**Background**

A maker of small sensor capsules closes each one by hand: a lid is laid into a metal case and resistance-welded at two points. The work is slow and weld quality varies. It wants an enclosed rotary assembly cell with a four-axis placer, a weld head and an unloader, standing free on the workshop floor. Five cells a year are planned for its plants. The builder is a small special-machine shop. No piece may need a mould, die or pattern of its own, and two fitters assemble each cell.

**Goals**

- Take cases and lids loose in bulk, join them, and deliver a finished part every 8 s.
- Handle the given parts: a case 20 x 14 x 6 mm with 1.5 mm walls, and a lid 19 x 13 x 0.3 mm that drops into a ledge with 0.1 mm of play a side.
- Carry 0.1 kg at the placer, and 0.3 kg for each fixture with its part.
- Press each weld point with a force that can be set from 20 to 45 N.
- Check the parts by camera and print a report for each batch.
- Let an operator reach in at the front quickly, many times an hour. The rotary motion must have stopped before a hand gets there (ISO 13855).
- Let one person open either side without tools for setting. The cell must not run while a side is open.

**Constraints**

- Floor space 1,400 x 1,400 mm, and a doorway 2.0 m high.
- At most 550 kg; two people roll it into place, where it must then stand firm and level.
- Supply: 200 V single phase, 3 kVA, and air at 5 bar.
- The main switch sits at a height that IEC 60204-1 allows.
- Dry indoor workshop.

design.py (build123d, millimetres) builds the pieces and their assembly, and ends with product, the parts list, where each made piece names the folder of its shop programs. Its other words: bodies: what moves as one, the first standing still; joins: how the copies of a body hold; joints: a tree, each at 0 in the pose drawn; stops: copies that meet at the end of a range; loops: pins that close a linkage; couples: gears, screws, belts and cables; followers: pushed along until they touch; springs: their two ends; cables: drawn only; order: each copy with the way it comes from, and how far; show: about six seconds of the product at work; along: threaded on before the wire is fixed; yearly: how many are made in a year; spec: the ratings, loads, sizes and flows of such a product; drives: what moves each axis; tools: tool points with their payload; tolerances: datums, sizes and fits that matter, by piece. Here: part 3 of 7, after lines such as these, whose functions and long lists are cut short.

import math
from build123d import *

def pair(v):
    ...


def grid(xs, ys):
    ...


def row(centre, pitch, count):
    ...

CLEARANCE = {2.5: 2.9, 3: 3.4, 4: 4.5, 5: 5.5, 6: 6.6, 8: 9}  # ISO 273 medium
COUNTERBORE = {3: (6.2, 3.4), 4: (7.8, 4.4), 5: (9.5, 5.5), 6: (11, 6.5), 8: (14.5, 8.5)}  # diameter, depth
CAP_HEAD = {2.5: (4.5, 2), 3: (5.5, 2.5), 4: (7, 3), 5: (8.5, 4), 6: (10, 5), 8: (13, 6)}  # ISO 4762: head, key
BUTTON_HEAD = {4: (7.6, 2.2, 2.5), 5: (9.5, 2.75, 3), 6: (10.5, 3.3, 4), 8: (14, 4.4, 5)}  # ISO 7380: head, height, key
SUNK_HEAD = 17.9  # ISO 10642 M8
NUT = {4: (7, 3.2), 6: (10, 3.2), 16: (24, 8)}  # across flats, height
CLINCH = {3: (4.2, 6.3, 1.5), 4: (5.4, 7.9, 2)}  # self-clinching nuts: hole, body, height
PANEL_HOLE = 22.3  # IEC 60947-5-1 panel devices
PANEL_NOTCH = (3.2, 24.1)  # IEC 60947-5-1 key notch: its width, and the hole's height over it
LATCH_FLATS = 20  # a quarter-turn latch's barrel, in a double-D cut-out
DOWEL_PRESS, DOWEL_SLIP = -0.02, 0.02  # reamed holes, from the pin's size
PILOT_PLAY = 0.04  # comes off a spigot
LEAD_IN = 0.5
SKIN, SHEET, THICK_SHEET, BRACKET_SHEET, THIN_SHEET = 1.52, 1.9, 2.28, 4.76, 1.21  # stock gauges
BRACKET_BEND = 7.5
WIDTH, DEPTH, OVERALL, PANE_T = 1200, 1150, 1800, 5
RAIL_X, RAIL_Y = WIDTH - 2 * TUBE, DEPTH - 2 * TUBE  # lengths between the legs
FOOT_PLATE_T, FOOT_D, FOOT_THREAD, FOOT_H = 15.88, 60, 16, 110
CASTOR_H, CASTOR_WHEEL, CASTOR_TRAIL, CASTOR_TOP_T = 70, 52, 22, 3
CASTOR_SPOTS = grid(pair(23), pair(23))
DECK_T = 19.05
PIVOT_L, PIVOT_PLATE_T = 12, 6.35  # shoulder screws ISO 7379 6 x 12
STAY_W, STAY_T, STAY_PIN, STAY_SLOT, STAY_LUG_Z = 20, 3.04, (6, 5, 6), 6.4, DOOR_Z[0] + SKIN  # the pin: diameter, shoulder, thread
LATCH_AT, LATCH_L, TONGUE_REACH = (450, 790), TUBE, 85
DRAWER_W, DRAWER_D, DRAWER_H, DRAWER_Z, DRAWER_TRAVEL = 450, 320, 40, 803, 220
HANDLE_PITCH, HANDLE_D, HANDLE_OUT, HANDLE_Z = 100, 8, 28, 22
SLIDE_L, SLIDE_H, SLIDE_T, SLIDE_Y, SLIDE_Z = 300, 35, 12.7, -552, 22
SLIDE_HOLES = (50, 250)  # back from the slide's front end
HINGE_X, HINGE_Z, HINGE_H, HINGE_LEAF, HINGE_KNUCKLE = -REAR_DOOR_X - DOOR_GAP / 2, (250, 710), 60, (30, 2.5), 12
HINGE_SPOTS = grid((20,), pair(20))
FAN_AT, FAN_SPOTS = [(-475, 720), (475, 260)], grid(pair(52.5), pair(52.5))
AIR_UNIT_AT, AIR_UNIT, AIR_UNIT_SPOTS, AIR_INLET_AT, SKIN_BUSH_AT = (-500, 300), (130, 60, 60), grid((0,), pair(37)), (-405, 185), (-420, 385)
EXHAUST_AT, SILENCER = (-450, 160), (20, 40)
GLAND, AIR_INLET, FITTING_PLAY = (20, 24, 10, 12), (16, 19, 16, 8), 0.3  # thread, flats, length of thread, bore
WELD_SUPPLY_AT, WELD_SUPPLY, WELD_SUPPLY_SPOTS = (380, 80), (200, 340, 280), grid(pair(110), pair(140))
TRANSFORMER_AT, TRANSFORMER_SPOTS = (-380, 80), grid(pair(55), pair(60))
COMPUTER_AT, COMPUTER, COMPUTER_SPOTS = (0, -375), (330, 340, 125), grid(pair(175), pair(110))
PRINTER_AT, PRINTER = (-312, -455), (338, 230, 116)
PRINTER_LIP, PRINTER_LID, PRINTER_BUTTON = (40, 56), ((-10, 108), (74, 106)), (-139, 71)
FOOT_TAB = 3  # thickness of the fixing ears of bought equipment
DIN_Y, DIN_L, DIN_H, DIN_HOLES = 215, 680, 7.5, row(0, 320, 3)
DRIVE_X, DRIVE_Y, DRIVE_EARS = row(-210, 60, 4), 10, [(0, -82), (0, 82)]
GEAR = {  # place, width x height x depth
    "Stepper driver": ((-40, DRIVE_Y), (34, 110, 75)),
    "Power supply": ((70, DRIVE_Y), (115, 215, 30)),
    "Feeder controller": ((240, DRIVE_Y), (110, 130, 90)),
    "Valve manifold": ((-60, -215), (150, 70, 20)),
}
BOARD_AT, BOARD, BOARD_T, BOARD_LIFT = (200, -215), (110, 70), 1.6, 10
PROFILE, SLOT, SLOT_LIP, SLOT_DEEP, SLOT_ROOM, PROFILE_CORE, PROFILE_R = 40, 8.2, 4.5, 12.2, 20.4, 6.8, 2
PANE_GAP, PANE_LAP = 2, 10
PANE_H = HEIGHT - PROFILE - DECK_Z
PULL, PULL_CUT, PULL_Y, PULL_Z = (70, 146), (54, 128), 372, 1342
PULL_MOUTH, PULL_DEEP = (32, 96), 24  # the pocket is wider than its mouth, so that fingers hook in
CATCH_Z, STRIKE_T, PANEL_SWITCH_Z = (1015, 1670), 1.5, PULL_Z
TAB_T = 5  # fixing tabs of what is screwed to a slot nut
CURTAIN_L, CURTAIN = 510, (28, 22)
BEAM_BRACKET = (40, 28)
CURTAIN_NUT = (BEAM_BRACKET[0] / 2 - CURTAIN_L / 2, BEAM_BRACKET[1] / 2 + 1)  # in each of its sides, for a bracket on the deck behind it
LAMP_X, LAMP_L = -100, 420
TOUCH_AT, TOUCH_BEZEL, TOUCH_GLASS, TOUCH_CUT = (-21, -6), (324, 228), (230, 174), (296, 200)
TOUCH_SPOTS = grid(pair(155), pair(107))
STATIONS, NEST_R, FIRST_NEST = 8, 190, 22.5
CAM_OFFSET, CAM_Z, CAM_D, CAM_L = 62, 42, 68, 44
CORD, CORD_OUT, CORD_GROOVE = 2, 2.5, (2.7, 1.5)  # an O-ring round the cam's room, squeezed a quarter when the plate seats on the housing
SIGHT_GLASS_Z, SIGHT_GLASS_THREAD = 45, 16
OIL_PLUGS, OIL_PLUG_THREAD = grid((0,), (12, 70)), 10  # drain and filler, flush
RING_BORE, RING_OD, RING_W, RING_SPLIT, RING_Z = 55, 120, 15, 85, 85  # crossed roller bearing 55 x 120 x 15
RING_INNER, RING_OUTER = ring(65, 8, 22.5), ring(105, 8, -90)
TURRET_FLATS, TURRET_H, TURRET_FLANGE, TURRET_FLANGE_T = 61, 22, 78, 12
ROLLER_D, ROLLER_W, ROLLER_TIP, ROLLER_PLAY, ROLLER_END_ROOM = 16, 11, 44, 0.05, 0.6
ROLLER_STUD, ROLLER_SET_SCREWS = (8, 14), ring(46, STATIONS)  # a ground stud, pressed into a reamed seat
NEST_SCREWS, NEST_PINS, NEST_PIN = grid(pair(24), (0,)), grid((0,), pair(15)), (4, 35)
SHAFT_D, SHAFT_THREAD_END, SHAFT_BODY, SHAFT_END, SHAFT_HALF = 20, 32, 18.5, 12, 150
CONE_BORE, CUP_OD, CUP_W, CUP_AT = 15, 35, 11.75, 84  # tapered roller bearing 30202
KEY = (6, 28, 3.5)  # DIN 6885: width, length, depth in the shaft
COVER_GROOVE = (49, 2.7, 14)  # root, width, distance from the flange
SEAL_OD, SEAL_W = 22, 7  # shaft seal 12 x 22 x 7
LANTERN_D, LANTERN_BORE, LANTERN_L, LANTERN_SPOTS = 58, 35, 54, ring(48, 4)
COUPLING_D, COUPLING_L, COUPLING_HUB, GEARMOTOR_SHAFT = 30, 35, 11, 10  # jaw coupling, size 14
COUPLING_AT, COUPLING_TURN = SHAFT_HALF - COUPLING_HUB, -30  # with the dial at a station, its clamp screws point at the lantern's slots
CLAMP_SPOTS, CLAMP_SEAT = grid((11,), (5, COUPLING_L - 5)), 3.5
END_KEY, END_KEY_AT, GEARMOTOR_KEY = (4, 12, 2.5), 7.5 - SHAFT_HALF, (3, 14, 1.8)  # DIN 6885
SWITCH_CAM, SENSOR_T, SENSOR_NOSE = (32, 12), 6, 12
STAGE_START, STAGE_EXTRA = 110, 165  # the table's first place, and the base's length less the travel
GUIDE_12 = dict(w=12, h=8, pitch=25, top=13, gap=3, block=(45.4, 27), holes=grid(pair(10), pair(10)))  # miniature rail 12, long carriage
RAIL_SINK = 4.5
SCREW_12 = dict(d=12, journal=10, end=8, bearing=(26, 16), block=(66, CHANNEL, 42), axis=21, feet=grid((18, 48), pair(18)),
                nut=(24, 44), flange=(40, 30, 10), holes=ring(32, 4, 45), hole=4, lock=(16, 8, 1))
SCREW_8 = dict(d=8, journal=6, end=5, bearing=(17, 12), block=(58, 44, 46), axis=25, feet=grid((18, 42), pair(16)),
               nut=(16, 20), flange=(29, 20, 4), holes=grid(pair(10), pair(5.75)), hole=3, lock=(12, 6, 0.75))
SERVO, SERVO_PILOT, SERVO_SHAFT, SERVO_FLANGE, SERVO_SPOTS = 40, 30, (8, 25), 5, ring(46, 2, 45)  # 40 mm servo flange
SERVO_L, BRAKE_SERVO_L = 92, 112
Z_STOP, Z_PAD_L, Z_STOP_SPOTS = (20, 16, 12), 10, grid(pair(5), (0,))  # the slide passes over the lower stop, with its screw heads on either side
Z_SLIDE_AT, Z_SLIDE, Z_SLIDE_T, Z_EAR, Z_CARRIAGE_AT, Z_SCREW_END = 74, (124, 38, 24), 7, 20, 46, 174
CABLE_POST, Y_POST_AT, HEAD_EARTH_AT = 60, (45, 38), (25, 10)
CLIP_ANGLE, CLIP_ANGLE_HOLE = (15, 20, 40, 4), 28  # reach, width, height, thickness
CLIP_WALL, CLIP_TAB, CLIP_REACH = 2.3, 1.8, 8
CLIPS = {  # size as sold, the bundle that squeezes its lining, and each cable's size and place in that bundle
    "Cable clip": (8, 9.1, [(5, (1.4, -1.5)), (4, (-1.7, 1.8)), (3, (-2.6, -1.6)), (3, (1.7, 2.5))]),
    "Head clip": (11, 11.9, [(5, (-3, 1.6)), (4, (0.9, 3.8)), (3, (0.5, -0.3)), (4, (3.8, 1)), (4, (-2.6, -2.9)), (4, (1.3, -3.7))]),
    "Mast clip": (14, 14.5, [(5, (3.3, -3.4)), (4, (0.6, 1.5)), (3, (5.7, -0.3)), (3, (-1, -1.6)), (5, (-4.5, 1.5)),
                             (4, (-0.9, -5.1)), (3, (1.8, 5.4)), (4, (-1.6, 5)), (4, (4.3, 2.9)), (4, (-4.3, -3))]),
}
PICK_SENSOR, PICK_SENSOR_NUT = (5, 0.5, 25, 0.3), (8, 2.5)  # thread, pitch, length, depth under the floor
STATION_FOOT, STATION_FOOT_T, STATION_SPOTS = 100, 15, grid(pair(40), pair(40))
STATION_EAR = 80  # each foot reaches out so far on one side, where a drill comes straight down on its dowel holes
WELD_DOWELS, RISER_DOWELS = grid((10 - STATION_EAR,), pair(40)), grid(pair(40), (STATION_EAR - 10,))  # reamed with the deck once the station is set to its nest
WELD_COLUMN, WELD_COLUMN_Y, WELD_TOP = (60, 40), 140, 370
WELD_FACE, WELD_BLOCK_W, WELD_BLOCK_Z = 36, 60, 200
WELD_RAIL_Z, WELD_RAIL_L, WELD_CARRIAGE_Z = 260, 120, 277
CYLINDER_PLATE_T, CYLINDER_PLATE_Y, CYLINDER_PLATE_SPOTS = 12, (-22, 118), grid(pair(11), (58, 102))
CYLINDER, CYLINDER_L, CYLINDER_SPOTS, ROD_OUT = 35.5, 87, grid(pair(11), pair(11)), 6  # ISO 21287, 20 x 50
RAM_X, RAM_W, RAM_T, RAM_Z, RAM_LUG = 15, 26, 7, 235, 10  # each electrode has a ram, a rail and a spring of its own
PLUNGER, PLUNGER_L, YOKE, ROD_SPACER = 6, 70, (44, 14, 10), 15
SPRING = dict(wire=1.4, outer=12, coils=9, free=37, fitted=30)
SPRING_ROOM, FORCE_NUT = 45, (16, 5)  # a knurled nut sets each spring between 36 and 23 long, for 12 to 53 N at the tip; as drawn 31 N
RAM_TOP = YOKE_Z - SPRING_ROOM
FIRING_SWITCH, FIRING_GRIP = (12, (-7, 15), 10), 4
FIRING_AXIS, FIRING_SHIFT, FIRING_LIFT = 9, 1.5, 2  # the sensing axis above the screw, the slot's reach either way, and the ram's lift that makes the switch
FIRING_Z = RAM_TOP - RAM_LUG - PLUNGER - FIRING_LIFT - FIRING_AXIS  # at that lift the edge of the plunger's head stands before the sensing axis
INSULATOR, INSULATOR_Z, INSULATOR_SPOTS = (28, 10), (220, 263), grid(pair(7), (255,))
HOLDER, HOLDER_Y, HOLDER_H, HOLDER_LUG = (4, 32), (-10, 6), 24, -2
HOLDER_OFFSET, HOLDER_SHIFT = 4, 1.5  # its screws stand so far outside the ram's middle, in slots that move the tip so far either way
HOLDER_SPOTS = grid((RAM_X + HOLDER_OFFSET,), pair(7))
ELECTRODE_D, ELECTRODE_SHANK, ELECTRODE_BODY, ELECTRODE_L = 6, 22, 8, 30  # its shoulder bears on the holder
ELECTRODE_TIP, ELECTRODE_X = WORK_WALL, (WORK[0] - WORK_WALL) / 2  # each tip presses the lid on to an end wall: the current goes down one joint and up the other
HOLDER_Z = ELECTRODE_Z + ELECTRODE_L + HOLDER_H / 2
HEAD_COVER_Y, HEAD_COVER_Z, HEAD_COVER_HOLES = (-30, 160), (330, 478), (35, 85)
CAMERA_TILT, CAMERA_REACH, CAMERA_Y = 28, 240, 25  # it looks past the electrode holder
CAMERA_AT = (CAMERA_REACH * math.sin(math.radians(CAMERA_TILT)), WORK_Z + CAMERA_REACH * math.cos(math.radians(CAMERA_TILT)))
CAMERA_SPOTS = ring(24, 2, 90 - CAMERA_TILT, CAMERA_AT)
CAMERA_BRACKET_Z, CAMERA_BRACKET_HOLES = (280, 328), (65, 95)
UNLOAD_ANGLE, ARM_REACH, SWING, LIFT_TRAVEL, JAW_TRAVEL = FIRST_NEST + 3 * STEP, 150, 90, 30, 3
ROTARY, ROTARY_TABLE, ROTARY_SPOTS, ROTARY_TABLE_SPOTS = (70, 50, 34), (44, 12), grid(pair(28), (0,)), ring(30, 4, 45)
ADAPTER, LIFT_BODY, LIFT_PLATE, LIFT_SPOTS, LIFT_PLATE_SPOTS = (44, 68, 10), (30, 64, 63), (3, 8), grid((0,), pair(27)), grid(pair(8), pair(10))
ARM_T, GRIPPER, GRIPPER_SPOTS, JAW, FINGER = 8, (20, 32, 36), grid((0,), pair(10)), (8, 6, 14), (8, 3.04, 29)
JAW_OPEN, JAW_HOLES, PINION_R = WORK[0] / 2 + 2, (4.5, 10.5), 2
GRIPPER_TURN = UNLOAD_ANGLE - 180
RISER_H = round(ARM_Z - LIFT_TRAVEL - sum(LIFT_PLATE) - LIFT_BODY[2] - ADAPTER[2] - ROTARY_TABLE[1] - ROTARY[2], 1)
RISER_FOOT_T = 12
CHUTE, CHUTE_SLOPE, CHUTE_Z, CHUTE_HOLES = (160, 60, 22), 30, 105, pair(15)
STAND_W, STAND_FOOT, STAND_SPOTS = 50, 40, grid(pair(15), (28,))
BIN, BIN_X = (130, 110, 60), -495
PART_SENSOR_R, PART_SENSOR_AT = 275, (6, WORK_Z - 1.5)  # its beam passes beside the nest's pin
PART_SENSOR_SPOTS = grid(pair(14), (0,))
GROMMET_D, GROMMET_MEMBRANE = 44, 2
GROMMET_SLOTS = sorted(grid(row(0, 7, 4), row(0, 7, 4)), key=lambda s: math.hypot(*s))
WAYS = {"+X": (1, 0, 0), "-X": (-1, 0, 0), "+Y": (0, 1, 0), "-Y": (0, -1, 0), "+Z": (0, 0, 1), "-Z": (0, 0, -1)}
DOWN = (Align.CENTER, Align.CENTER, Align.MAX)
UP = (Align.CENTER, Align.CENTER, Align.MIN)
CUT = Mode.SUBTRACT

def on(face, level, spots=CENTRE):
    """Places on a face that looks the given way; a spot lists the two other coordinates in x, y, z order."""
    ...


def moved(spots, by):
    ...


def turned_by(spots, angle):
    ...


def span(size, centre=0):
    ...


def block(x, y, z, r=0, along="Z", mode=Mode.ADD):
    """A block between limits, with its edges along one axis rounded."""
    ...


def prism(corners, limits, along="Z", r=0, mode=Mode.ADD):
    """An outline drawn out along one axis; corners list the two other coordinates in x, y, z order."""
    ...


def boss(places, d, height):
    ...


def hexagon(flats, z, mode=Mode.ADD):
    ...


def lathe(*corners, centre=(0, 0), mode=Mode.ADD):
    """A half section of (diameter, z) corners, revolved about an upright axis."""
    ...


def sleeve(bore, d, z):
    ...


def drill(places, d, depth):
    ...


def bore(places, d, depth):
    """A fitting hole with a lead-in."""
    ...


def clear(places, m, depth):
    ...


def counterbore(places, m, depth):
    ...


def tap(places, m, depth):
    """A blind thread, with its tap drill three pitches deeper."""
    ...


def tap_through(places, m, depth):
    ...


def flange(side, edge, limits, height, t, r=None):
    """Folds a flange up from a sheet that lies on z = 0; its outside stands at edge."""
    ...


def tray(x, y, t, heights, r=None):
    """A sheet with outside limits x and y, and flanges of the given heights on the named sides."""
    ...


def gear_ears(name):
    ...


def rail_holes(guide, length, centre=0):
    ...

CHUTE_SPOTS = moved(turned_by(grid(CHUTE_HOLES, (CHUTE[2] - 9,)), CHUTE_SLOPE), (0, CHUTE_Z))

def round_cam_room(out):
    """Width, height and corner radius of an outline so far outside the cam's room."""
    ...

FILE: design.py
def make_cylinder_plate():
    w, t = WELD_COLUMN[0], CYLINDER_PLATE_T
    with BuildPart() as plate:
        block(span(w), CYLINDER_PLATE_Y, (0, t), 3)
        drill(on("+Z", t), 18, t)
        clear(on("+Z", t, CYLINDER_SPOTS + CYLINDER_PLATE_SPOTS), 5, t)
        holes = grid(HEAD_COVER_HOLES, (t / 2,))
        tap(on("-X", -w / 2, holes) + on("+X", w / 2, holes), 4, 8)
    return plate.part


RAM_BACK = WELD_FACE - GUIDE_12["top"]


def make_weld_yoke():
    length, width, t = YOKE
    with BuildPart() as yoke:
        block(span(length), span(width), (0, t))
        clear(on("+Z", t), 6, t)
        tap_through(on("+Z", t, grid(pair(RAM_X), (0,))), PLUNGER, t)
    return yoke.part


def make_weld_ram():
    with BuildPart() as ram:
        block(span(RAM_W), (RAM_BACK - RAM_T, RAM_BACK), (RAM_Z, RAM_TOP))
        block(span(RAM_W), (-8, RAM_BACK), (RAM_TOP - RAM_LUG, RAM_TOP))
        drill(on("+Z", RAM_TOP), PLUNGER + 0.5, RAM_LUG)
        clear(on("+Y", RAM_BACK, moved(GUIDE_12["holes"], (0, WELD_CARRIAGE_Z))), 3, RAM_T)
        tap_through(on("+Y", RAM_BACK, INSULATOR_SPOTS), 4, RAM_T)
        tap_through(on("+Y", RAM_BACK, [(0, FIRING_Z)]), 3, RAM_T)
    return ram.part


def make_insulator():
    w, t = INSULATOR
    with BuildPart() as plate:
        block(span(w), INSULATOR_Z, (0, t), 3)
        clear(on("+Z", t, INSULATOR_SPOTS), 4, t)
        tap_through(on("+Z", t, grid(pair(HOLDER_OFFSET), [HOLDER_Z + z for _, z in HOLDER_SPOTS])), 4, t)  # for the left or the right holder
    return plate.part


def make_electrode_holder():
    (front, back), axis = HOLDER_Y, [(ELECTRODE_X, 0)]
    with BuildPart() as holder:
        block(HOLDER, HOLDER_Y, span(HOLDER_H))
        bore(on("+Z", HOLDER_H / 2, axis) + on("-Z", -HOLDER_H / 2, axis), ELECTRODE_D + DOWEL_SLIP, HOLDER_H)
        with BuildSketch(Plane.XZ.offset(-back)), Locations(*HOLDER_SPOTS):
            SlotCenterToCenter(2 * HOLDER_SHIFT, CLEARANCE[4])
        extrude(amount=back - front, mode=CUT)
        tap_through(on("-Y", front, axis), 4, -front)
        tap(on("+X", HOLDER[1], [(HOLDER_LUG, 0)]), 5, 10)
    return holder.part


def make_electrode():
    top = ELECTRODE_L + ELECTRODE_SHANK
    with BuildPart() as electrode:
        lathe((0, 0), (ELECTRODE_TIP, 0), (ELECTRODE_TIP, 1.5), (ELECTRODE_BODY, 12), (ELECTRODE_BODY, ELECTRODE_L), (ELECTRODE_D, ELECTRODE_L),
              (ELECTRODE_D, top - LEAD_IN), (ELECTRODE_D - 2 * LEAD_IN, top), (0, top))
    return electrode.part


def make_force_spring():
    with BuildPart() as spring:
        sleeve(SPRING["outer"] - 2 * SPRING["wire"], SPRING["outer"], (0, SPRING["fitted"]))
    return spring.part


HEAD_COVER_SPOTS = grid(HEAD_COVER_HOLES, (WELD_TOP + CYLINDER_PLATE_T / 2,))


def make_head_cover():
    """Lies on its side: x is radial, y is the height above the deck."""
    with BuildPart() as cover:
        tray(HEAD_COVER_Y, HEAD_COVER_Z, THIN_SHEET, dict.fromkeys(("-X", "+Y"), WELD_COLUMN[0] + THIN_SHEET))
        clear(on("+Z", THIN_SHEET, HEAD_COVER_SPOTS), 4, THIN_SHEET)
    return cover.part


def make_head_cover_side():  # apart from the cover, which the brake could not fold so deep
    with BuildPart() as side:
        block(HEAD_COVER_Y, HEAD_COVER_Z, (0, THIN_SHEET), 2.5)
        clear(on("+Z", THIN_SHEET, HEAD_COVER_SPOTS), 4, THIN_SHEET)
    return side.part


def make_camera_bracket():
    """Lies on the face that carries the camera: x is mirrored, y is the height above the deck."""
    t, x, (low, high), (cx, cz) = BRACKET_SHEET, -WELD_BLOCK_W / 2, CAMERA_BRACKET_Z, CAMERA_AT
    with BuildPart() as bracket:
        prism([(x - t - BRACKET_BEND, low), (x - t - BRACKET_BEND, high), (x - 22, high), (10 - cx, cz + 24), (-cx - 16, cz + 24), (-cx - 16, cz - 24), (x - 36, low)], (0, t))
        flange("+X", x, CAMERA_BRACKET_Z, CAMERA_BRACKET_HOLES[1] - CAMERA_Y + 12, t, BRACKET_BEND)
        clear(on("+Z", t, [(-a, b) for a, b in CAMERA_SPOTS]), 3, t)
        clear(on("+X", x, grid(((low + high) / 2,), [y - CAMERA_Y for y in CAMERA_BRACKET_HOLES])), 5, t)
    return bracket.part


# ================================================================ unloader
def make_unloader_riser():
    with BuildPart() as riser:
        block(span(STATION_FOOT), (-STATION_FOOT / 2, STATION_EAR), (0, RISER_FOOT_T), 4)
        block(span(ROTARY[0]), span(ROTARY[1]), (RISER_FOOT_T, RISER_H), 4)
        clear(on("-Z", 0, STATION_SPOTS), 8, RISER_FOOT_T)
        drill(on("-Z", 0, RISER_DOWELS), 6 + DOWEL_PRESS, RISER_FOOT_T)
        tap(on("+Z", RISER_H, ROTARY_SPOTS), 5, 14)
    return riser.part


def make_lift_adapter():
    w, d, t = ADAPTER
    with BuildPart() as plate:
        block(span(w), span(d), (0, t), 4)
        counterbore(on("+Z", t, ROTARY_TABLE_SPOTS), 4, t)
        tap_through(on("+Z", t, LIFT_SPOTS), 5, t)
    return plate.part


def make_swing_arm():
    with BuildPart() as arm:
        prism([(-16, -18), (30, -18), (ARM_REACH + 14, -16), (ARM_REACH + 14, 16), (30, 18), (-16, 18)], (0, ARM_T))
        fillet(arm.edges().filter_by(Axis.Z).filter_by(lambda e: abs(e.center().X - 30) > 1), 5)
        block((35, ARM_REACH - 25), span(14), (0, ARM_T), 6.5, mode=CUT)
        clear(on("+Z", ARM_T, LIFT_PLATE_SPOTS + moved(turned_by(GRIPPER_SPOTS, GRIPPER_TURN), (ARM_REACH, 0))), 4, ARM_T)
    return arm.part


def make_gripper_finger():
    w, t, length = FINGER
    with BuildPart() as finger:
        prism([(-w / 2, 0), (-w / 2, 10 - length), (-w / 4, -length), (w / 4, -length), (w / 2, 10 - length), (w / 2, 0)], (0, t))
        clear(on("+Z", t, grid((0,), [1 - z for z in JAW_HOLES])), 3, t)
    return finger.part


def make_chute():
    length, w, h = CHUTE
    with BuildPart() as chute:
        tray(span(length), span(w), THIN_SHEET, {"-Y": h, "+Y": h})
        clear(on("-Y", -w / 2, grid(CHUTE_HOLES, (h - 9,))), 4, THIN_SHEET)
    return chute.part


def stand(height):
    """An angle whose upright has its outside on y = 0."""
    tray(span(STAND_W), (0, STAND_FOOT), BRACKET_SHEET, {"-Y": height}, BRACKET_BEND)
    clear(on("+Z", BRACKET_SHEET, STAND_SPOTS), 5, BRACKET_SHEET)


def make_chute_stand():
    with BuildPart() as angle:
        stand(CHUTE_Z + CHUTE[2] + 4)
        tap_through(on("-Y", 0, [(-x, z) for x, z in CHUTE_SPOTS]), 4, BRACKET_SHEET)
    return angle.part


def make_sensor_stand():
    with BuildPart() as angle:
        stand(PART_SENSOR_AT[1] + 9)
        tap_through(on("-Y", 0, moved(PART_SENSOR_SPOTS, PART_SENSOR_AT)), 3, BRACKET_SHEET)
    return angle.part

def make_bin():
    length, w, h = BIN
    with BuildPart() as box:
        tray(span(length), span(w), THIN_SHEET, dict.fromkeys(("-X", "+X", "-Y", "+Y"), h))
    return box.part


# ================================================================ bought: fasteners
def shank(m, length):
    c = min(0.12 * m, 0.6)
    return [(0, -length), (m - 2 * c, -length), (m, c - length), (m, 0)]


def make_cap_screw(m, length):
    head, key = CAP_HEAD[m]
    with BuildPart() as screw:
        lathe(*shank(m, length), (head, 0), (head, 0.9 * m), (0.9 * head, m), (0, m))
        hexagon(key, (0.45 * m, m), CUT)
    return screw.part


def make_button_screw(m, length):
    head, height, key = BUTTON_HEAD[m]
    with BuildPart() as screw:
        lathe(*shank(m, length), (head, 0), (head, 0.15 * height), (0.88 * head, 0.42 * height), (0.68 * head, 0.74 * height), (0.48 * head, height), (0, height))
        hexagon(key, (0.4 * height, height), CUT)
    return screw.part


def make_sunk_screw(m, length):
    with BuildPart() as screw:
        lathe(*shank(m, length)[:3], (m, (m - SUNK_HEAD) / 2), (SUNK_HEAD, 0), (0, 0))
        hexagon(5, (-3, 0), CUT)
    return screw.part


def make_set_screw(m, length):
    with BuildPart() as screw:
        lathe(*shank(m, length), (0, 0))
        hexagon(m / 2, (-2, 0), CUT)
    return screw.part


def make_dowel(d, length):
    with BuildPart() as pin:
        Cylinder(d / 2, length, align=UP)
        chamfer(pin.edges().filter_by(GeomType.CIRCLE), 0.1 * d)
    return pin.part


def make_diamond_pin():
    """Relieved along y, where it stands out of the dial."""
    with BuildPart() as pin:
        Cylinder(NEST_PIN[0] / 2, NEST_PIN[1], align=UP)
        chamfer(pin.edges().filter_by(GeomType.CIRCLE), 0.4)
        for side in (-1, 1):
            prism([(-2.4, side * 0.3), (0, side * 1.7), (2.4, side * 0.3), (2.4, side * 3), (-2.4, side * 3)], (8, NEST_PIN[1]), mode=CUT)
    return pin.part


def shoulder_screw(d, length, m, thread, head):
    lathe((0, -length - thread), (m, -length - thread), (m, -length), (d, -length), (d, 0), (head[0], 0), (head[0], head[1]), (0, head[1]))
    hexagon(d / 2, (1.5, head[1]), CUT)


def make_door_pivot():
    with BuildPart() as screw:
        shoulder_screw(6, PIVOT_L, 5, 9.5, (10, 4.5))
    return screw.part


def make_stay_pin():
    d, length, thread = STAY_PIN
    with BuildPart() as screw:
        shoulder_screw(d, length, 5, thread, (12, 3))
    return screw.part


def make_force_nut():  # its knurl is left off
    d, t = FORCE_NUT
    with BuildPart() as nut:
        Cylinder(d / 2, t, align=UP)
        chamfer(nut.edges().filter_by(GeomType.CIRCLE), LEAD_IN)
        drill(on("+Z", t), PLUNGER, t)
    return nut.part


def make_washer(hole, d, t):
    with BuildPart() as washer:
        sleeve(hole, d, (0, t))
    return washer.part


def make_hex_nut(m, flats, height):
    with BuildPart() as nut:
        hexagon(flats, (0, height))
        drill(on("+Z", height), m, height)
    return nut.part


def make_ring_nut(m, d, height):
    with BuildPart() as nut:
        lathe((m, 0), (d - 4, 0), (d, 1), (d, height), (m, height))
        with PolarLocations(d / 2, 4):
            Box(d / 9, d / 7, height, align=UP, mode=CUT)
    return nut.part


def make_slot_nut():
    with BuildPart() as nut:
        prism([(-5.5, -6.4), (5.5, -6.4), (6.75, -4), (6.75, 0), (3.9, 0), (3.9, 1.2), (-3.9, 1.2), (-3.9, 0), (-6.75, 0), (-6.75, -4)], span(22), "X")
        drill(on("+Z", 1.2), 5, 8)
    return nut.part


def make_standoff():
    with BuildPart() as post:
        hexagon(5.5, (0, BOARD_LIFT))
        boss(on("-Z", 0), 3, 5)
        drill(on("+Z", BOARD_LIFT), 3, 6)
    return post.part


def make_key(width, length):
    with BuildPart() as key:
        with BuildSketch(Plane.YZ):
            SlotOverall(length, width, rotation=90)
        extrude(amount=width)
    return key.part


def make_circlip():
    with BuildPart() as clip:
        sleeve(7.6, 11, (0, 0.8))
        block(span(1.5), (0, 6), (0, 0.8), mode=CUT)
    return clip.part


def make_stud_buffer():
    with BuildPart() as buffer:
        lathe((0, -5), (3, -5), (3, 0), (8, 0), (8, 9), (6, 10), (0, 10))
    return buffer.part


def make_z_stop_pad():
    with BuildPart() as pad:
        block((0, Z_PAD_L), span(Z_STOP[1]), (0, Z_STOP[2]))
    return pad.part


def bush(d, t):
    """With a barb under a wall of that thickness."""
    lathe((d - 6, -t - 3), (d - 2, -t - 3), (d + 1.4, -t), (d, -t), (d, 0), (d + 6, 0), (d + 4, 2), (d - 6, 2))


def make_grommet(d, t):
    with BuildPart() as grommet:
        bush(d, t)
    return grommet.part


def make_deck_grommet(cables, slots=GROMMET_SLOTS):  # the cuts by which plugged cables are laid in close again and are left off
    """Its membrane closes the deck, and grips each cable."""
    with BuildPart() as grommet:
        bush(GROMMET_D, DECK_T)
        boss(on("+Z", 0), GROMMET_D - 2, GROMMET_MEMBRANE)
        for d, slot in zip(cables, slots):
            drill(on("+Z", GROMMET_MEMBRANE, [slot]), d, GROMMET_MEMBRANE)
    return grommet.part


def make_clinch_nut(m):  # the serration that bites into the sheet is left off
    hole, d, height = CLINCH[m]
    with BuildPart() as nut:
        lathe((m, -0.9), (hole, -0.9), (hole, 0), (d, 0), (d, height), (m, height))
    return nut.part


def make_oil_plug():  # DIN 906; its taper is left off
    with BuildPart() as plug:
        lathe(*shank(OIL_PLUG_THREAD, 8), (0, 0))
        hexagon(5, (-4, 0), CUT)
    return plug.part


def make_cable_post():
    with BuildPart() as post:
        hexagon(10, (0, CABLE_POST))
        boss(on("-Z", 0), 6, 10)
        drill(on("+Z", CABLE_POST), 6, 12)
    return post.part


def make_clip_angle():
    reach, width, height, t = CLIP_ANGLE
    with BuildPart() as angle:
        prism([(-10, 0), (reach, 0), (reach, height), (reach - t, height), (reach - t, t), (-10, t)], span(width), "Y")
        clear(on("+Z", t), 6, t)
        tap_through(on("+X", reach, [(0, CLIP_ANGLE_HOLE)]), 6, t)
    return angle.part


def make_cable_clip(name):
    """A P-clip about its screw, shut on its bundle, which runs along y. Band and lining are one piece."""
    d = CLIPS[name][1]
    x = -d / 2 - CLIP_REACH
    with BuildPart() as clip:
        boss(on("+Y", -7.5, [(x, d / 2 + CLIP_WALL + 0.1)]), d + 2 * CLIP_WALL, 15)
        block((x, 7.5), span(14), (0, CLIP_TAB), 3)
        drill(on("+Y", 7.5, [(x, d / 2 + CLIP_WALL + 0.1)]), d, 15)
        drill(on("+Z", CLIP_TAB), 6.4, CLIP_TAB)
    return clip.part


# ================================================================ bought: base and guard
def make_levelling_foot():
    with BuildPart() as foot:
        with BuildSketch(Plane.XZ):
            with BuildLine():
                Polyline((FOOT_THREAD / 2, 27), (FOOT_THREAD / 2, FOOT_H), (0, FOOT_H), (0, 0), (FOOT_D / 2, 0), (FOOT_D / 2, 5))
                RadiusArc((FOOT_D / 2, 5), (FOOT_THREAD / 2, 27), -25)
            make_face()
        revolve(axis=Axis.Z)
        hexagon(NUT[FOOT_THREAD][0], (25, 36))
    return foot.part


CASTOR_AXLE = (CASTOR_TRAIL, CASTOR_WHEEL / 2 - CASTOR_H)


def make_castor_fork():
    x, z = CASTOR_AXLE
    with BuildPart() as fork:
        block(span(60), span(60), (-CASTOR_TOP_T, 0), 5)
        boss(on("-Z", -CASTOR_TOP_T), 46, 11)
        for y in ((-16.5, -12.5), (12.5, 16.5)):
            prism([(-17, -13), (17, -13), (x + 8, z), (x + 4, z - 8), (x - 6, z - 8)], y, "Y")
        boss(on("+Y", -16.5, [CASTOR_AXLE]), 8, 33)
        clear(on("+Z", 0, CASTOR_SPOTS), 6, CASTOR_TOP_T)
    return fork.part


def make_castor_wheel():
    with BuildPart() as wheel:
        Cylinder(CASTOR_WHEEL / 2, 24)
        fillet(wheel.edges().filter_by(GeomType.CIRCLE), 4)
        drill(on("+Z", 12), 8.1, 24)
    return wheel.part


def make_post_cap():  # its peg's crush ribs are left off
    with BuildPart() as cap:
        block(span(PROFILE), span(PROFILE), (0, 4), PROFILE_R)
        chamfer(cap.edges().group_by(Axis.Z)[-1], 1)
        boss(on("-Z", 0), PROFILE_CORE + 0.04, 9)
    return cap.part


def make_beam_bracket():
    size, width = BEAM_BRACKET
    with BuildPart() as bracket:
        prism([(0, 0), (size, 0), (size, TAB_T), (TAB_T, size), (0, size)], span(width))
        block((TAB_T, size), (TAB_T, size), span(width - 6), mode=CUT)
        clear(on("+X", TAB_T, [(size / 2, 0)]) + on("+Y", TAB_T, [(size / 2, 0)]), 5, TAB_T)
    return bracket.part


def make_panel_gasket():
    with BuildPart() as strip:
        block(span(RAIL_X + 2 * SLOT_DEEP), (0, PANE_H + SLOT_DEEP), span(SLOT))
        block(span(RAIL_X), (0, PANE_H), span(SLOT), mode=CUT)
        block(span(RAIL_X + 2 * PANE_LAP), (0, PANE_H + PANE_LAP), span(PANE_T - 0.8), mode=CUT)  # squeezed 0.4 a side
    return strip.part


def make_flush_pull():
    w, h = PULL_CUT[0] - 0.4, PULL_CUT[1] - 0.4
    with BuildPart() as pull:
        block(span(PULL[0]), span(PULL[1]), (0, 2.5), 4)
        block(span(w), span(h), (-PULL_DEEP, 0), 4)
        for side in (-1, 1):  # barbs behind the pane
            prism([(side * (w / 2 - 1), -PANE_T), (side * (w / 2 + 0.7), -PANE_T), (side * (w / 2 - 1), -PANE_T - 8)], span(40), "Y")
        block(span(w - 4), span(h - 4), (2 - PULL_DEEP, 0), 3, mode=CUT)
        block(span(PULL_MOUTH[0]), span(PULL_MOUTH[1]), (0, 2.5), 5, mode=CUT)
    return pull.part


def slot_fitting(length, width, height):
    block(span(length), span(width), (0, height), 2)
    clear(on("+Z", height), 5, height)
    drill(on("+Z", height), 10.5, height - TAB_T)


def make_magnetic_catch():
    with BuildPart() as catch:
        slot_fitting(46, PROFILE - 2 * (PANE_T + STRIKE_T), 14)
    return catch.part


def make_strike_plate():
    with BuildPart() as plate:
        block(span(12), span(40), (0, STRIKE_T), 2)
    return plate.part


def make_panel_switch():
    with BuildPart() as switch:
        slot_fitting(60, 14, 22)
    return switch.part


def make_switch_magnet():
    with BuildPart() as magnet:
        block(span(18), span(50), (0, 6), 2)
    return magnet.part


def tabbed_bar(length, width, height, ends=(-1, 1)):
    block(span(length), span(width), (0, height), 3, "X")
    for end in ends:
        block(span(36, end * length / 2), span(18), (0, TAB_T), 3)
        clear(on("+Z", TAB_T, [(end * (length / 2 + 10), 0)]), 5, TAB_T)


CURTAIN_NUTS = on("-Y", -CURTAIN[0] / 2, [CURTAIN_NUT]) + on("+Y", CURTAIN[0] / 2, [CURTAIN_NUT])


def make_light_curtain():
    with BuildPart() as bar:
        tabbed_bar(CURTAIN_L, *CURTAIN, ends=(1,))
        drill(CURTAIN_NUTS, 5, 9)
    return bar.part


def make_curtain_window():
    with BuildPart() as window:
        block(span(CURTAIN_L), span(CURTAIN[0] - 6), (CURTAIN[1], CURTAIN[1] + 2))
    return window.part


def make_lamp_housing():
    with BuildPart() as housing:
        tabbed_bar(LAMP_L, 40, 24)
    return housing.part


def make_lamp_diffuser():
    with BuildPart() as tube:
        block(span(LAMP_L - 30), span(28), (24, 42), 8, "X")
    return tube.part


def make_touch_panel():
    with BuildPart() as panel:
        block(span(TOUCH_BEZEL[0]), span(TOUCH_BEZEL[1]), (0, 7), 4)
        chamfer(panel.edges().group_by(Axis.Z)[-1], 1.5)
        block(span(TOUCH_CUT[0] - 2), span(TOUCH_CUT[1] - 2), (-45, 0), 3)
        block(span(TOUCH_GLASS[0]), span(TOUCH_GLASS[1]), (4, 7), mode=CUT)
        block(span(TOUCH_GLASS[0] + 11), span(TOUCH_GLASS[1] + 11), (1.5, 4), mode=CUT)
        drill(on("-Z", 0, TOUCH_SPOTS), 4, 5)
    return panel.part


def make_touch_glass_seal():
    with BuildPart() as seal:
        block(span(TOUCH_GLASS[0] + 11), span(TOUCH_GLASS[1] + 11), (1.3, 4))  # squeezed 0.2 under the glass
        block(span(TOUCH_GLASS[0] + 8), span(TOUCH_GLASS[1] + 8), (2.5, 4), mode=CUT)
        block(span(TOUCH_GLASS[0]), span(TOUCH_GLASS[1]), (1.3, 4), mode=CUT)
    return seal.part


def make_touch_glass():
    with BuildPart() as glass:
        block(span(TOUCH_GLASS[0] + 8), span(TOUCH_GLASS[1] + 8), (2.5, 4))
    return glass.part


def panel_barrel(depth):
    return [(0, -depth), (21, -depth), (21, -16), (22, -16), (22, 0)]


def make_push_button():
    with BuildPart() as button:
        lathe(*panel_barrel(48), (29, 0), (29, 8), (27, 10), (23, 10), (23, 13), (20, 14), (0, 14))
    return button.part


def make_emergency_stop():
    with BuildPart() as button:
        lathe(*panel_barrel(48), (29, 0), (29, 10), (18, 10), (18, 17), (38, 17), (38, 24), (32, 29), (14, 32), (0, 32))
    return button.part


def make_isolator():
    with BuildPart() as switch:
        lathe(*panel_barrel(62), (0, 0))
        block(span(PANEL_NOTCH[0] - FITTING_PLAY), (0, PANEL_NOTCH[1] - PANEL_HOLE / 2 - FITTING_PLAY), (0.1 - SKIN, 0))  # key against turning
        block(span(64), span(64), (0, 8), 5)
        boss(on("+Z", 8), 46, 10)
        block(span(10), span(50), (18, 36), 4)
    return switch.part


def make_bulkhead(m, flats, thread, hole):
    """A cable gland or a push-in fitting."""
    with BuildPart() as fitting:
        lathe((0, -thread), (m, -thread), (m, 0), (flats - 2, 0), (flats - 2, 20), (flats - 6, 24), (0, 24))
        hexagon(flats, (0, 6))
        drill(on("+Z", 24), hole, 24 + thread)
    return fitting.part


def make_exhaust_silencer():
    (m, flats, thread, hole), (d, length) = AIR_INLET, SILENCER
    with BuildPart() as silencer:
        lathe((0, -thread), (m, -thread), (m, 6), (d, 8), (d, length - 2), (d - 4, length), (0, length))
        hexagon(flats, (0, 6))
        drill(on("-Z", -thread), hole, thread + length - 6)
    return silencer.part


def make_latch_barrel():
    with BuildPart() as barrel:
        lathe((12.2, 2 - LATCH_L), (21, 2 - LATCH_L), (21, -16), (22, -16), (22, 0), (30, 0), (28, 5), (12.2, 5))
        for x in pair(LATCH_FLATS / 2 + 1):
            block(span(2, x), span(PANEL_HOLE), (-LATCH_L, 0), mode=CUT)
    return barrel.part


def make_latch_handle():
    with BuildPart() as handle:
        lathe((0, -LATCH_L), (12, -LATCH_L), (12, 5.1), (18, 5.1), (16, 24), (0, 24))
        block(span(11), span(48), (22, 36), 5)
        boss(on("+Z", 22), 16, 14)
        block(span(2), span(8), (28, 36), mode=CUT)  # keyway of its lock
        block(span(8), span(8), (-LATCH_L - 2.8, -LATCH_L))
        drill(on("-Z", -LATCH_L - 2.8), 5, 12)
    return handle.part


def make_latch_tongue():
    with BuildPart() as tongue:
        block(span(20), (-10, TONGUE_REACH), (-LATCH_L - 3, -LATCH_L), 6)
        block(span(8.1), span(8.1), (-LATCH_L - 3, -LATCH_L), mode=CUT)
    return tongue.part


def hinge_leaf(side):
    """Lies on z = 0; the pin runs along y."""
    reach, t = HINGE_LEAF
    block(sorted((side * (HINGE_KNUCKLE / 2 + 0.5), side * reach)), span(HINGE_H), (0, t))
    for low, high in ((-HINGE_H / 2, -10), (10, HINGE_H / 2)) if side < 0 else (pair(9.9),):
        prism([(side * 2, 0), (side * 9, 0), (side * 9, t), (side * 2, HINGE_KNUCKLE / 2)], (low, high), "Y")
        boss(on("+Y", low, [(0, HINGE_KNUCKLE / 2)]), HINGE_KNUCKLE - 0.4, high - low)
    clear(on("+Z", t, [(side * x, y) for x, y in HINGE_SPOTS]), 4, t)


def make_fixed_hinge_leaf():
    with BuildPart() as leaf:
        hinge_leaf(-1)
        boss(on("+Y", -10, [(0, HINGE_KNUCKLE / 2)]), 6, 20)
    return leaf.part


def make_moving_hinge_leaf():
    with BuildPart() as leaf:
        hinge_leaf(1)
        drill(on("+Y", 10, [(0, HINGE_KNUCKLE / 2)]), 6.1, 20)
    return leaf.part


def make_bow_handle():
    x, bend = HANDLE_PITCH / 2, 12
    with BuildPart() as handle:
        with BuildLine(Plane.XZ) as path:
            FilletPolyline((-x, 0), (-x, HANDLE_OUT), (x, HANDLE_OUT), (x, 0), radius=bend)
        with BuildSketch(), Locations((-x, 0)):
            Circle(HANDLE_D / 2)
        sweep(path=path.line)
        drill(on("-Z", 0, grid(pair(x), (0,))), 4, 9)
    return handle.part


SLIDE_SPOTS = grid(SLIDE_HOLES, (0,))


def make_slide_channel():
    with BuildPart() as channel:
        block((0, SLIDE_L), span(SLIDE_H), (0, 10))
        block((0, SLIDE_L - 2), span(SLIDE_H - 4), (2, 9), mode=CUT)
        block((0, SLIDE_L - 2), span(22), (9, 10), mode=CUT)
        for y in ((-11, -6), (6, 11)):
            block((SLIDE_L - 18 - DRAWER_TRAVEL, SLIDE_L - 10 - DRAWER_TRAVEL), y, (2, 4.8))
        drill(on("-Z", 0, SLIDE_SPOTS), 4, 2)
    return channel.part


def make_slide_runner():
    with BuildPart() as runner:
        block((0, SLIDE_L - 2), span(SLIDE_H - 4.2), (5, 8.9))
        block((0, SLIDE_L - 2), span(21.8), (5, SLIDE_T))
        for y in ((-11, -6), (6, 11)):
            block((SLIDE_L - 10, SLIDE_L - 2), y, (2.2, 5))
        drill(on("+Z", SLIDE_T, SLIDE_SPOTS), 4, 6)
    return runner.part


def make_keyboard():
    with BuildPart() as keyboard:
        block(span(380), span(150), (0, 16), 8)
        with Locations((0, 0, 16)), GridLocations(24, 24, 15, 5):
            Box(20, 20, 7, align=UP)
    return keyboard.part


def bowed_front(w, d, back):
    """The printer's plan, with its front set back so far."""
    with BuildSketch() as plan:
        with BuildLine():
            Polyline((-w / 2, back + 22 - d / 2), (-w / 2, d / 2), (w / 2, d / 2), (w / 2, back + 22 - d / 2))
            ThreePointArc((w / 2, back + 22 - d / 2), (0, back - d / 2), (-w / 2, back + 22 - d / 2))
        make_face()
        fillet(plan.vertices(), 12)
    return plan.sketch


def make_printer():
    w, d, h = PRINTER
    with BuildPart() as printer:
        extrude(bowed_front(w, d, 3).moved(Pos(0, 0, PRINTER_LIP[1])), amount=h - PRINTER_LIP[1], dir=WAYS["+Z"])
        fillet(printer.edges().group_by(Axis.Z)[-1], 6)
        extrude(bowed_front(w, d, 0).moved(Pos(0, 0, PRINTER_LIP[0])), amount=PRINTER_LIP[1] - PRINTER_LIP[0], dir=WAYS["+Z"])  # lip of the cover
        extrude(bowed_front(w, d, 12), amount=PRINTER_LIP[0], dir=WAYS["+Z"])
        block(span(w - 60), (-d / 2, 70 - d / 2), (10, 30), 4, "Y", CUT)  # paper outlet
        block(PRINTER_LID[0], (-d / 2, 13 - d / 2), PRINTER_LID[1], 3, "Y", CUT)  # grip of the cover
        boss(on("-Y", 30 - d / 2, [PRINTER_BUTTON]), 9, 14)
        block(span(w - 90), (40, 70), (h - 20, h), mode=CUT)  # paper feed
    return printer.part


# ================================================================ bought: control gear
def eared_case(size, spots):
    """A case that stands on z = 0, with ears for its screws."""
    block(span(size[0]), span(size[1]), (0, size[2]), 3)
    reach = [max(abs(s[k]) for s in spots) + 7 for k in (0, 1)]
    block(pair(reach[0]), pair(reach[1]), (0, FOOT_TAB), 2)
    clear(on("+Z", FOOT_TAB, spots), 4, FOOT_TAB)


def vents(face, level, spots, size):
    with Locations(*on(face, level, spots)):
        Box(*size, 1.5, align=DOWN, mode=CUT)


def make_computer():
    with BuildPart() as case:
        eared_case(COMPUTER, COMPUTER_SPOTS)
        vents("-Y", -COMPUTER[1] / 2, [(0, 88)], (146, 40))  # disc drive
        vents("-Y", -COMPUTER[1] / 2, [(20, 48)], (100, 24))  # diskette drive
    return case.part


def make_weld_supply():
    with BuildPart() as case:
        eared_case(WELD_SUPPLY, WELD_SUPPLY_SPOTS)
        vents("-Y", -WELD_SUPPLY[1] / 2, [(0, 220)], (140, 60))
        vents("-X", -WELD_SUPPLY[0] / 2, grid(row(0, 20, 10), (140,)), (6, 140))
        boss(on("+Z", WELD_SUPPLY[2], grid(pair(20), (100,))), 18, 15)  # output studs
    return case.part


def make_transformer():
    with BuildPart() as case:
        eared_case((130, 70, 120), TRANSFORMER_SPOTS)
        block(span(84), span(110), (24, 96), 12, "Y")
    return case.part


def make_fan():
    with BuildPart() as fan:
        block(span(120), span(120), (0, 38), 6)
        drill(on("+Z", 38), 114, 38)
        boss(on("+Z", 0), 44, 36)
        with PolarLocations(0, 2, 0, 180):
            Box(116, 5, 4, align=UP)
        for k in range(7):
            with Locations(Rot(0, 0, k * 360 / 7) * Pos(36, 0, 20) * Rot(35, 0, 0)):
                Box(36, 28, 1.5)
        drill(on("-Z", 0, FAN_SPOTS), 4, 10)
    return fan.part


def make_din_rail():  # IEC 60715 TH35-7.5
    half = [(13.5, 0), (13.5, DIN_H - 1), (17.5, DIN_H - 1), (17.5, DIN_H), (12.5, DIN_H), (12.5, 1)]
    with BuildPart() as rail:
        prism(half + [(-y, z) for y, z in half[::-1]], span(DIN_L), "X")
        clear(on("+Z", 1, grid(DIN_HOLES, (0,))), 4, 1)
    return rail.part


DIN_SIZE = {"Breaker": (36, 84, 72), "Circuit protector": (36, 84, 72), "Contactor": (45, 78, 86), "Safety relay": (112, 100, 112), "Controller": (200, 90, 84),
            "Terminal block": (12, 60, 46), "Earth block": (12, 60, 46)}


def make_din_device(name):
    w, h, d = DIN_SIZE[name]
    with BuildPart() as device:
        block(span(w), span(h), (4, d - 16))
        block(span(w), span(h / 2), (d - 16, d), 2, "X")
        block(span(w), span(35), (DIN_H - 1, DIN_H), mode=CUT)
        prism([(-18.2, 4), (18.2, 4), (16.9, DIN_H - 1), (-16.9, DIN_H - 1)], span(w), "X", mode=CUT)  # barbs under the rail's lips
        for side in (-1, 1):
            block(span(w), span(1.5, side * 20.2), (4, 22), mode=CUT)
            block(span(w), span(1, side * 17), (DIN_H, 22), mode=CUT)
        drill(on("+Z", d - 16, grid(row(0, 11, w // 11), pair(0.38 * h))), 6, 4)  # terminal screws
    return device.part


def make_servo_drive():
    with BuildPart() as drive:
        eared_case((40, 150, 130), DRIVE_EARS)
        for y, length in ((-45, 40), (5, 30), (48, 24), (68, 10)):  # motor, encoder, command and safety plugs
            block((-2, 14), span(length, y), (130, 142))
        vents("+X", 20, grid(row(0, 14, 9), (65,)), (5, 100))
    return drive.part


def make_gear_case(name):
    w, h, d = GEAR[name][1]
    with BuildPart() as case:
        eared_case((w, h, d), gear_ears(name))
        block(span(w - 10), (4 - h / 2, 18 - h / 2), (d, d + 12))  # terminal strip
        vents("+Z", d, grid((0,), row(10, 9, 6)), (w - 14, 3))
    return case.part


def make_air_unit():
    w, h, d = AIR_UNIT
    with BuildPart() as unit:
        eared_case(AIR_UNIT, AIR_UNIT_SPOTS)
        boss(on("-Y", -h / 2, [(-28, 34)]), 38, 65)  # filter bowl
        boss(on("+Y", h / 2, [(-28, 34)]), 34, 40)  # regulator knob
        boss(on("+Z", d, [(-28, 0)]), 40, 16)  # gauge
        block((25, 55), (h / 2, h / 2 + 36), (18, 48))  # dump valve's coil
        block((20, 60), span(44), (d, d + 10), 3)  # soft-start stage
        boss(on("+Z", d + 10, [(40, 0)]), 10, 6)  # its needle
    return unit.part


VALVE_X, VALVE_SPOTS, VALVE_H = row(0, 26, 5), grid((0,), pair(20)), 24


def make_valve_manifold():
    size = GEAR["Valve manifold"][1]
    with BuildPart() as manifold:
        eared_case(size, gear_ears("Valve manifold"))
        drill(on("+Z", size[2], [s for x in VALVE_X for s in moved(VALVE_SPOTS, (x, 0))]), 3, 8)
    return manifold.part


def make_solenoid_valve():
    with BuildPart() as valve:
        block(span(18), span(56), (0, VALVE_H), 1)
        block(span(16), (-58, -28), (10, VALVE_H + 6), 2)  # coil
        boss(on("+Z", VALVE_H, grid((0,), pair(7))), 10, 10)  # push-in ports
        clear(on("+Z", VALVE_H, VALVE_SPOTS), 3, VALVE_H)
    return valve.part


# ================================================================ bought: drives and bearings
def raceway(d, width):
    return [(d, 0), (d, 0.3 * width), (d + 0.3 * width, width / 2), (d, 0.7 * width), (d, width)]


def make_outer_ring(split, d, width):
    with BuildPart() as race:
        lathe(*raceway(split + 0.1, width), (d, width), (d, 0))
    return race.part


def make_inner_ring(hole, split, width):
    """With the balls drawn as a ridge."""
    with BuildPart() as race:
        lathe(*raceway(split, width), (hole, width), (hole, 0))
    return race.part


def make_crossed_roller_outer():
    with BuildPart() as race:
        lathe((RING_SPLIT + 0.1, 0), (RING_OD, 0), (RING_OD, RING_W), (RING_SPLIT + 0.1, RING_W), (RING_SPLIT + 0.1, 11), (RING_SPLIT + 7.1, 7.5), (RING_SPLIT + 0.1, 4))
        counterbore(on("+Z", RING_W, RING_OUTER), 5, RING_W)
    return race.part


def make_crossed_roller_inner():
    with BuildPart() as race:
        lathe((RING_BORE, 0), (RING_SPLIT, 0), (RING_SPLIT, 4), (RING_SPLIT + 7, 7.5), (RING_SPLIT, 11), (RING_SPLIT, RING_W), (RING_BORE, RING_W))
        clear(on("+Z", RING_W, RING_INNER), 5, RING_W)
    return race.part


def make_bearing_cone():
    with BuildPart() as cone:
        lathe((CONE_BORE, 0), (24, 0), (31.9, 1.75), (26.9, 11), (CONE_BORE, 11))
    return cone.part


def make_bearing_cup():
    with BuildPart() as cup:
        lathe((32, 1.75), (CUP_OD, 1.75), (CUP_OD, CUP_W), (27, CUP_W), (27, 11))
    return cup.part


def make_shaft_seal():  # drawn as fitted; as sold, its rim is 0.2 over and its lip 0.8 under size
    with BuildPart() as seal:
        lathe((SEAL_OD - 3, 0), (SEAL_OD, 0), (SEAL_OD, SEAL_W), (SHAFT_END + 1, SEAL_W), (SHAFT_END, 2.5), (SHAFT_END, 1.5), (SHAFT_END + 3, 1.5), (SHAFT_END + 3, 5), (SEAL_OD - 3, 5))
    return seal.part


def make_o_ring():
    with BuildPart() as seal:
        Torus(COVER_GROOVE[0] / 2 + 1, 1)
    return seal.part


def make_housing_seal():
    """Drawn as it lies in its groove."""
    w, h, r = round_cam_room(CORD_OUT)
    with BuildPart() as seal:
        with BuildLine() as path:
            FilletPolyline((w / 2, -h / 2), (w / 2, h / 2), (-w / 2, h / 2), (-w / 2, -h / 2), radius=r, close=True)
        with BuildSketch(Plane(path.wire() @ 0, z_dir=path.wire() % 0)):
            Circle(CORD / 2)
        sweep(path=path.wire())
    return seal.part


def make_sight_glass():
    with BuildPart() as glass:
        boss(on("-Z", 0), SIGHT_GLASS_THREAD, 7)
        hexagon(21, (0, 6))
        drill(on("+Z", 6), 13, 2)
    return glass.part


def make_cam_follower():
    shoulder = ROLLER_TIP - ROLLER_W - TURRET_FLATS / 2
    with BuildPart() as roller:
        lathe(*shank(*ROLLER_STUD), (12, 0), (12, shoulder), (ROLLER_D, shoulder), (ROLLER_D, shoulder + ROLLER_W), (0, shoulder + ROLLER_W))
    return roller.part


def groove_section(turn):
    """The room of one roller in the cam's axial plane, when the cam has turned so far; it widens with the lead angle."""
    def half(r):
        lead = math.atan(r / STATIONS / (CAM_OFFSET - r * math.cos(math.radians(turn / STATIONS))))
        return ROLLER_D / 2 / math.cos(lead) + ROLLER_PLAY

    flank = [(-r, half(r)) for r in (TURRET_FLATS / 2 - 6, ROLLER_TIP - ROLLER_W, ROLLER_TIP + ROLLER_END_ROOM)]
    corners = moved(turned_by([(r, -z) for r, z in flank] + flank[::-1], -turn / STATIONS), (CAM_OFFSET, 0))
    return Wire.make_polygon([(*turned_by([(r, 0)], turn)[0], z) for r, z in corners])


def make_globoidal_cam():  # of constant lead; drawn with the play that the eccentric covers take up
    throat, r, half = ROLLER_TIP - ROLLER_W + 1, CAM_D / 2, CAM_L / 2
    lip = math.sqrt(throat**2 - (CAM_OFFSET - r) ** 2)
    with BuildPart() as cam:
        with BuildSketch(Plane.XZ):
            with BuildLine():
                Polyline((r, lip), (r, half), (SHAFT_D / 2, half), (SHAFT_D / 2, -half), (r, -half), (r, -lip))
                ThreePointArc((r, -lip), (CAM_OFFSET - throat, 0), (r, lip))
            make_face()
        revolve(axis=Axis.Z)
        for start in range(-450, 450, 180):  # the groove, half a turn at a time
            add(Solid.make_loft([groove_section(turn) for turn in range(start, start + 181, 15)]), mode=CUT)
        block((0, SHAFT_D / 2 + KEY[0] - KEY[2] + 0.3), span(KEY[0] + 0.04), pair(half), mode=CUT)
    return cam.part


def make_coupling(d, length, low, high):  # its clamp screws and discs are left off
    with BuildPart() as coupling:
        waist = [(d, length / 2 - 3), (d - 3, length / 2 - 3), (d - 3, length / 2 + 3), (d, length / 2 + 3)]
        lathe((low, 0), (d, 0), *waist, (d, length), (high, length), (high, length / 2), (low, length / 2))
        for z in ((0, length / 2 - 4), (length / 2 + 4, length)):
            block(span(1), (0, d / 2), z, mode=CUT)
    return coupling.part


def make_cam_coupling():  # its jaws and spider are drawn as one waist
    d, length, hub = COUPLING_D, COUPLING_L, COUPLING_HUB
    with BuildPart() as coupling:
        lathe((0, 0), (d, 0), (d, hub), (d - 1, hub), (d - 1, length - hub), (d, length - hub), (d, length), (0, length))
        for hole, (width, _, depth), z in ((SHAFT_END, END_KEY, (0, hub + 1)), (GEARMOTOR_SHAFT, GEARMOTOR_KEY, (length - hub - 1, length))):
            top, half = hole / 2 + width - depth + 0.3, width / 2 + 0.01
            drill(on("+Z", z[1]), hole, hub + 1)
            prism(turned_by([(0, -half), (top, -half), (top, half), (0, half)], 180 - COUPLING_TURN), z, mode=CUT)
            block(span(1), (0, d / 2), z, mode=CUT)
        screws = on("+X", d / 2, CLAMP_SPOTS)
        tap_through(screws, 3, d)
        clear(screws, 3, d / 2)
        drill(screws, COUNTERBORE[3][0], d / 2 - CLAMP_SEAT)
    return coupling.part


def servo_case(start, length):
    """Stator housing of a 40 mm servo behind z = start, with the room for its rotor."""
    h = SERVO / 2
    prism([p for a in range(0, 360, 90) for p in turned_by([(h, h - 9), (h - 9, h - 9), (h - 9, h)] if a % 180 == 0 else [(h, h - 3), (h - 3, h)], a)], (start - length, start))
    lathe((0, start - 56), (20.4, start - 56), (20.4, start - 11), (0, start - 11), mode=CUT)


def make_servo_stator(length):
    with BuildPart() as stator:
        servo_case(-SERVO_FLANGE, length - SERVO_FLANGE)
        block(span(SERVO), span(SERVO), (-SERVO_FLANGE, 0), 2)
        boss(on("+Z", 0), SERVO_PILOT - PILOT_PLAY, 2.5)
        drill(on("+Z", 2.5), SERVO_SHAFT[0] + 0.1, 72)
        clear(on("+Z", 0, SERVO_SPOTS), 4, SERVO_FLANGE)
        for z in ((-34, -18), (4 - length, 20 - length)):  # power and encoder plugs
            block((-10, 6), (SERVO / 2, SERVO / 2 + 11), z, 2, "Y")
    return stator.part


def make_servo_rotor():
    d, length = SERVO_SHAFT
    with BuildPart() as rotor:
        lathe((0, -69), (d, -69), (d, -60.9), (20, -60.9), (20, -16.1), (d, -16.1), (d, length - LEAD_IN), (d - 2 * LEAD_IN, length), (0, length))
    return rotor.part


def make_gearmotor():
    with BuildPart() as case:
        servo_case(-55, BRAKE_SERVO_L)
        lathe((0, -55), (SERVO, -55), (SERVO, -6), (LANTERN_D, -6), (LANTERN_D, 0), (LANTERN_BORE - PILOT_PLAY, 0), (LANTERN_BORE - PILOT_PLAY, 4), (10.1, 4), (10.1, -14), (32.2, -14), (32.2, -46), (0, -46))
        clear(on("+Z", 0, LANTERN_SPOTS), 4, 6)
        boss(on("-Z", -55 - BRAKE_SERVO_L, grid(pair(9), (0,))), 13, 10)  # power and encoder plugs
    return case.part


def make_gearmotor_shaft():
    d, (width, length, depth) = GEARMOTOR_SHAFT, GEARMOTOR_KEY
    with BuildPart() as shaft:
        lathe((0, -45.9), (32, -45.9), (32, -14.1), (d, -14.1), (d, 23.5), (d - 1, 24), (0, 24))
        with BuildSketch(Plane.YZ.offset(d / 2 - depth)), Locations((0, 23 - length / 2)):
            SlotOverall(length, width, rotation=90)
        extrude(amount=width)
    return shaft.part


def rail_section(guide, length, play, mode):
    w, h = guide["w"] / 2 + play, guide["h"]
    half = [(w, -play), (w, 0.45 * h), (w - 1.1, 0.58 * h), (w - 1.1, 0.68 * h), (w, 0.8 * h), (w, h + play)]
    prism(half + [(-y, z) for y, z in half[::-1]], span(length), "X", mode=mode)

def make_guide_rail(guide, length):
    with BuildPart() as rail:
        rail_section(guide, length, 0, Mode.ADD)
        places = on("+Z", guide["h"], grid(rail_holes(guide, length), (0,)))
        drill(places, 3.5, guide["h"])
        drill(places, 6, RAIL_SINK)
    return rail.part


def make_carriage(guide):
    length, width = guide["block"]
    with BuildPart() as carriage:
        block(span(length - 14), span(width), (guide["gap"], guide["top"]))
        block(span(length), span(width - 1), (guide["gap"], guide["top"] - 0.6))
        rail_section(guide, length, 0.05, CUT)
        drill(on("+Z", guide["top"], guide["holes"]), 3, 4)
    return carriage.part


def screw_journal(screw):
    """The end that the fixed bearing holds; the shoulder is at z = 0."""
    held, end = screw["bearing"][1] + screw["lock"][1] + 2, screw["block"][0] - SERVO_SHAFT[1] - 2
    return [(0, -end), (screw["end"], -end), (screw["end"], -held), (screw["journal"], -held), (screw["journal"], 0), (screw["d"], 0)]


def make_stage_screw(travel):
    end = STAGE_EXTRA + travel - SCREW_12["block"][0] - 10
    with BuildPart() as screw:
        lathe(*screw_journal(SCREW_12), (SCREW_12["d"], end), (8, end), (8, end + 7), (7.6, end + 7), (7.6, end + 7.9), (8, end + 7.9), (8, end + 10), (0, end + 10))
    return screw.part


def make_z_screw():
    end = Z_SCREW_END - SCREW_8["block"][0]
    with BuildPart() as screw:
        lathe(*screw_journal(SCREW_8), (SCREW_8["d"], end), (0, end))
    return screw.part


def make_ball_nut(screw):
    """The flange seats on z = 0 and the body points to +z."""
    (d, length), (od, flats, t) = screw["nut"], screw["flange"]
    with BuildPart() as nut:
        boss(on("-Z", 0), od, t)
        block(span(od), span(flats), (-t, 0), mode=Mode.INTERSECT)
        boss(on("+Z", 0), d, length - t)
        drill(on("-Z", -t), screw["d"] + 0.1, length)
        clear(on("+Z", 0, screw["holes"]), screw["hole"], t)
    return nut.part


def make_proximity_sensor():
    with BuildPart() as sensor:
        block(span(12), (-10, SENSOR_NOSE), (0, SENSOR_T), 1.5)
        clear(on("+Z", SENSOR_T), 3, SENSOR_T)
    return sensor.part


def make_pick_sensor():
    d, _, length, _ = PICK_SENSOR
    with BuildPart() as sensor:
        lathe(*shank(d, length), (0, 0))
    return sensor.part


def make_firing_switch():
    """About its screw, which holds it in a slot; it senses through its face, at the upper end."""
    width, (low, high), t = FIRING_SWITCH
    with BuildPart() as switch:
        block(span(width), (low, high), (0, t), 1.5)
        for d, floor in ((CLEARANCE[3], 0), (COUNTERBORE[3][0], FIRING_GRIP)):
            with BuildSketch(Plane.XY.offset(floor)):
                SlotCenterToCenter(2 * FIRING_SHIFT, d, rotation=90)
            extrude(amount=t - floor, mode=CUT)
    return switch.part


def make_part_sensor():
    with BuildPart() as sensor:
        block(span(36), span(12), (0, SENSOR_T), 1.5)
        block(span(20), span(14), (0, 24), 2)
        clear(on("+Z", SENSOR_T, PART_SENSOR_SPOTS), 3, SENSOR_T)
    return sensor.part
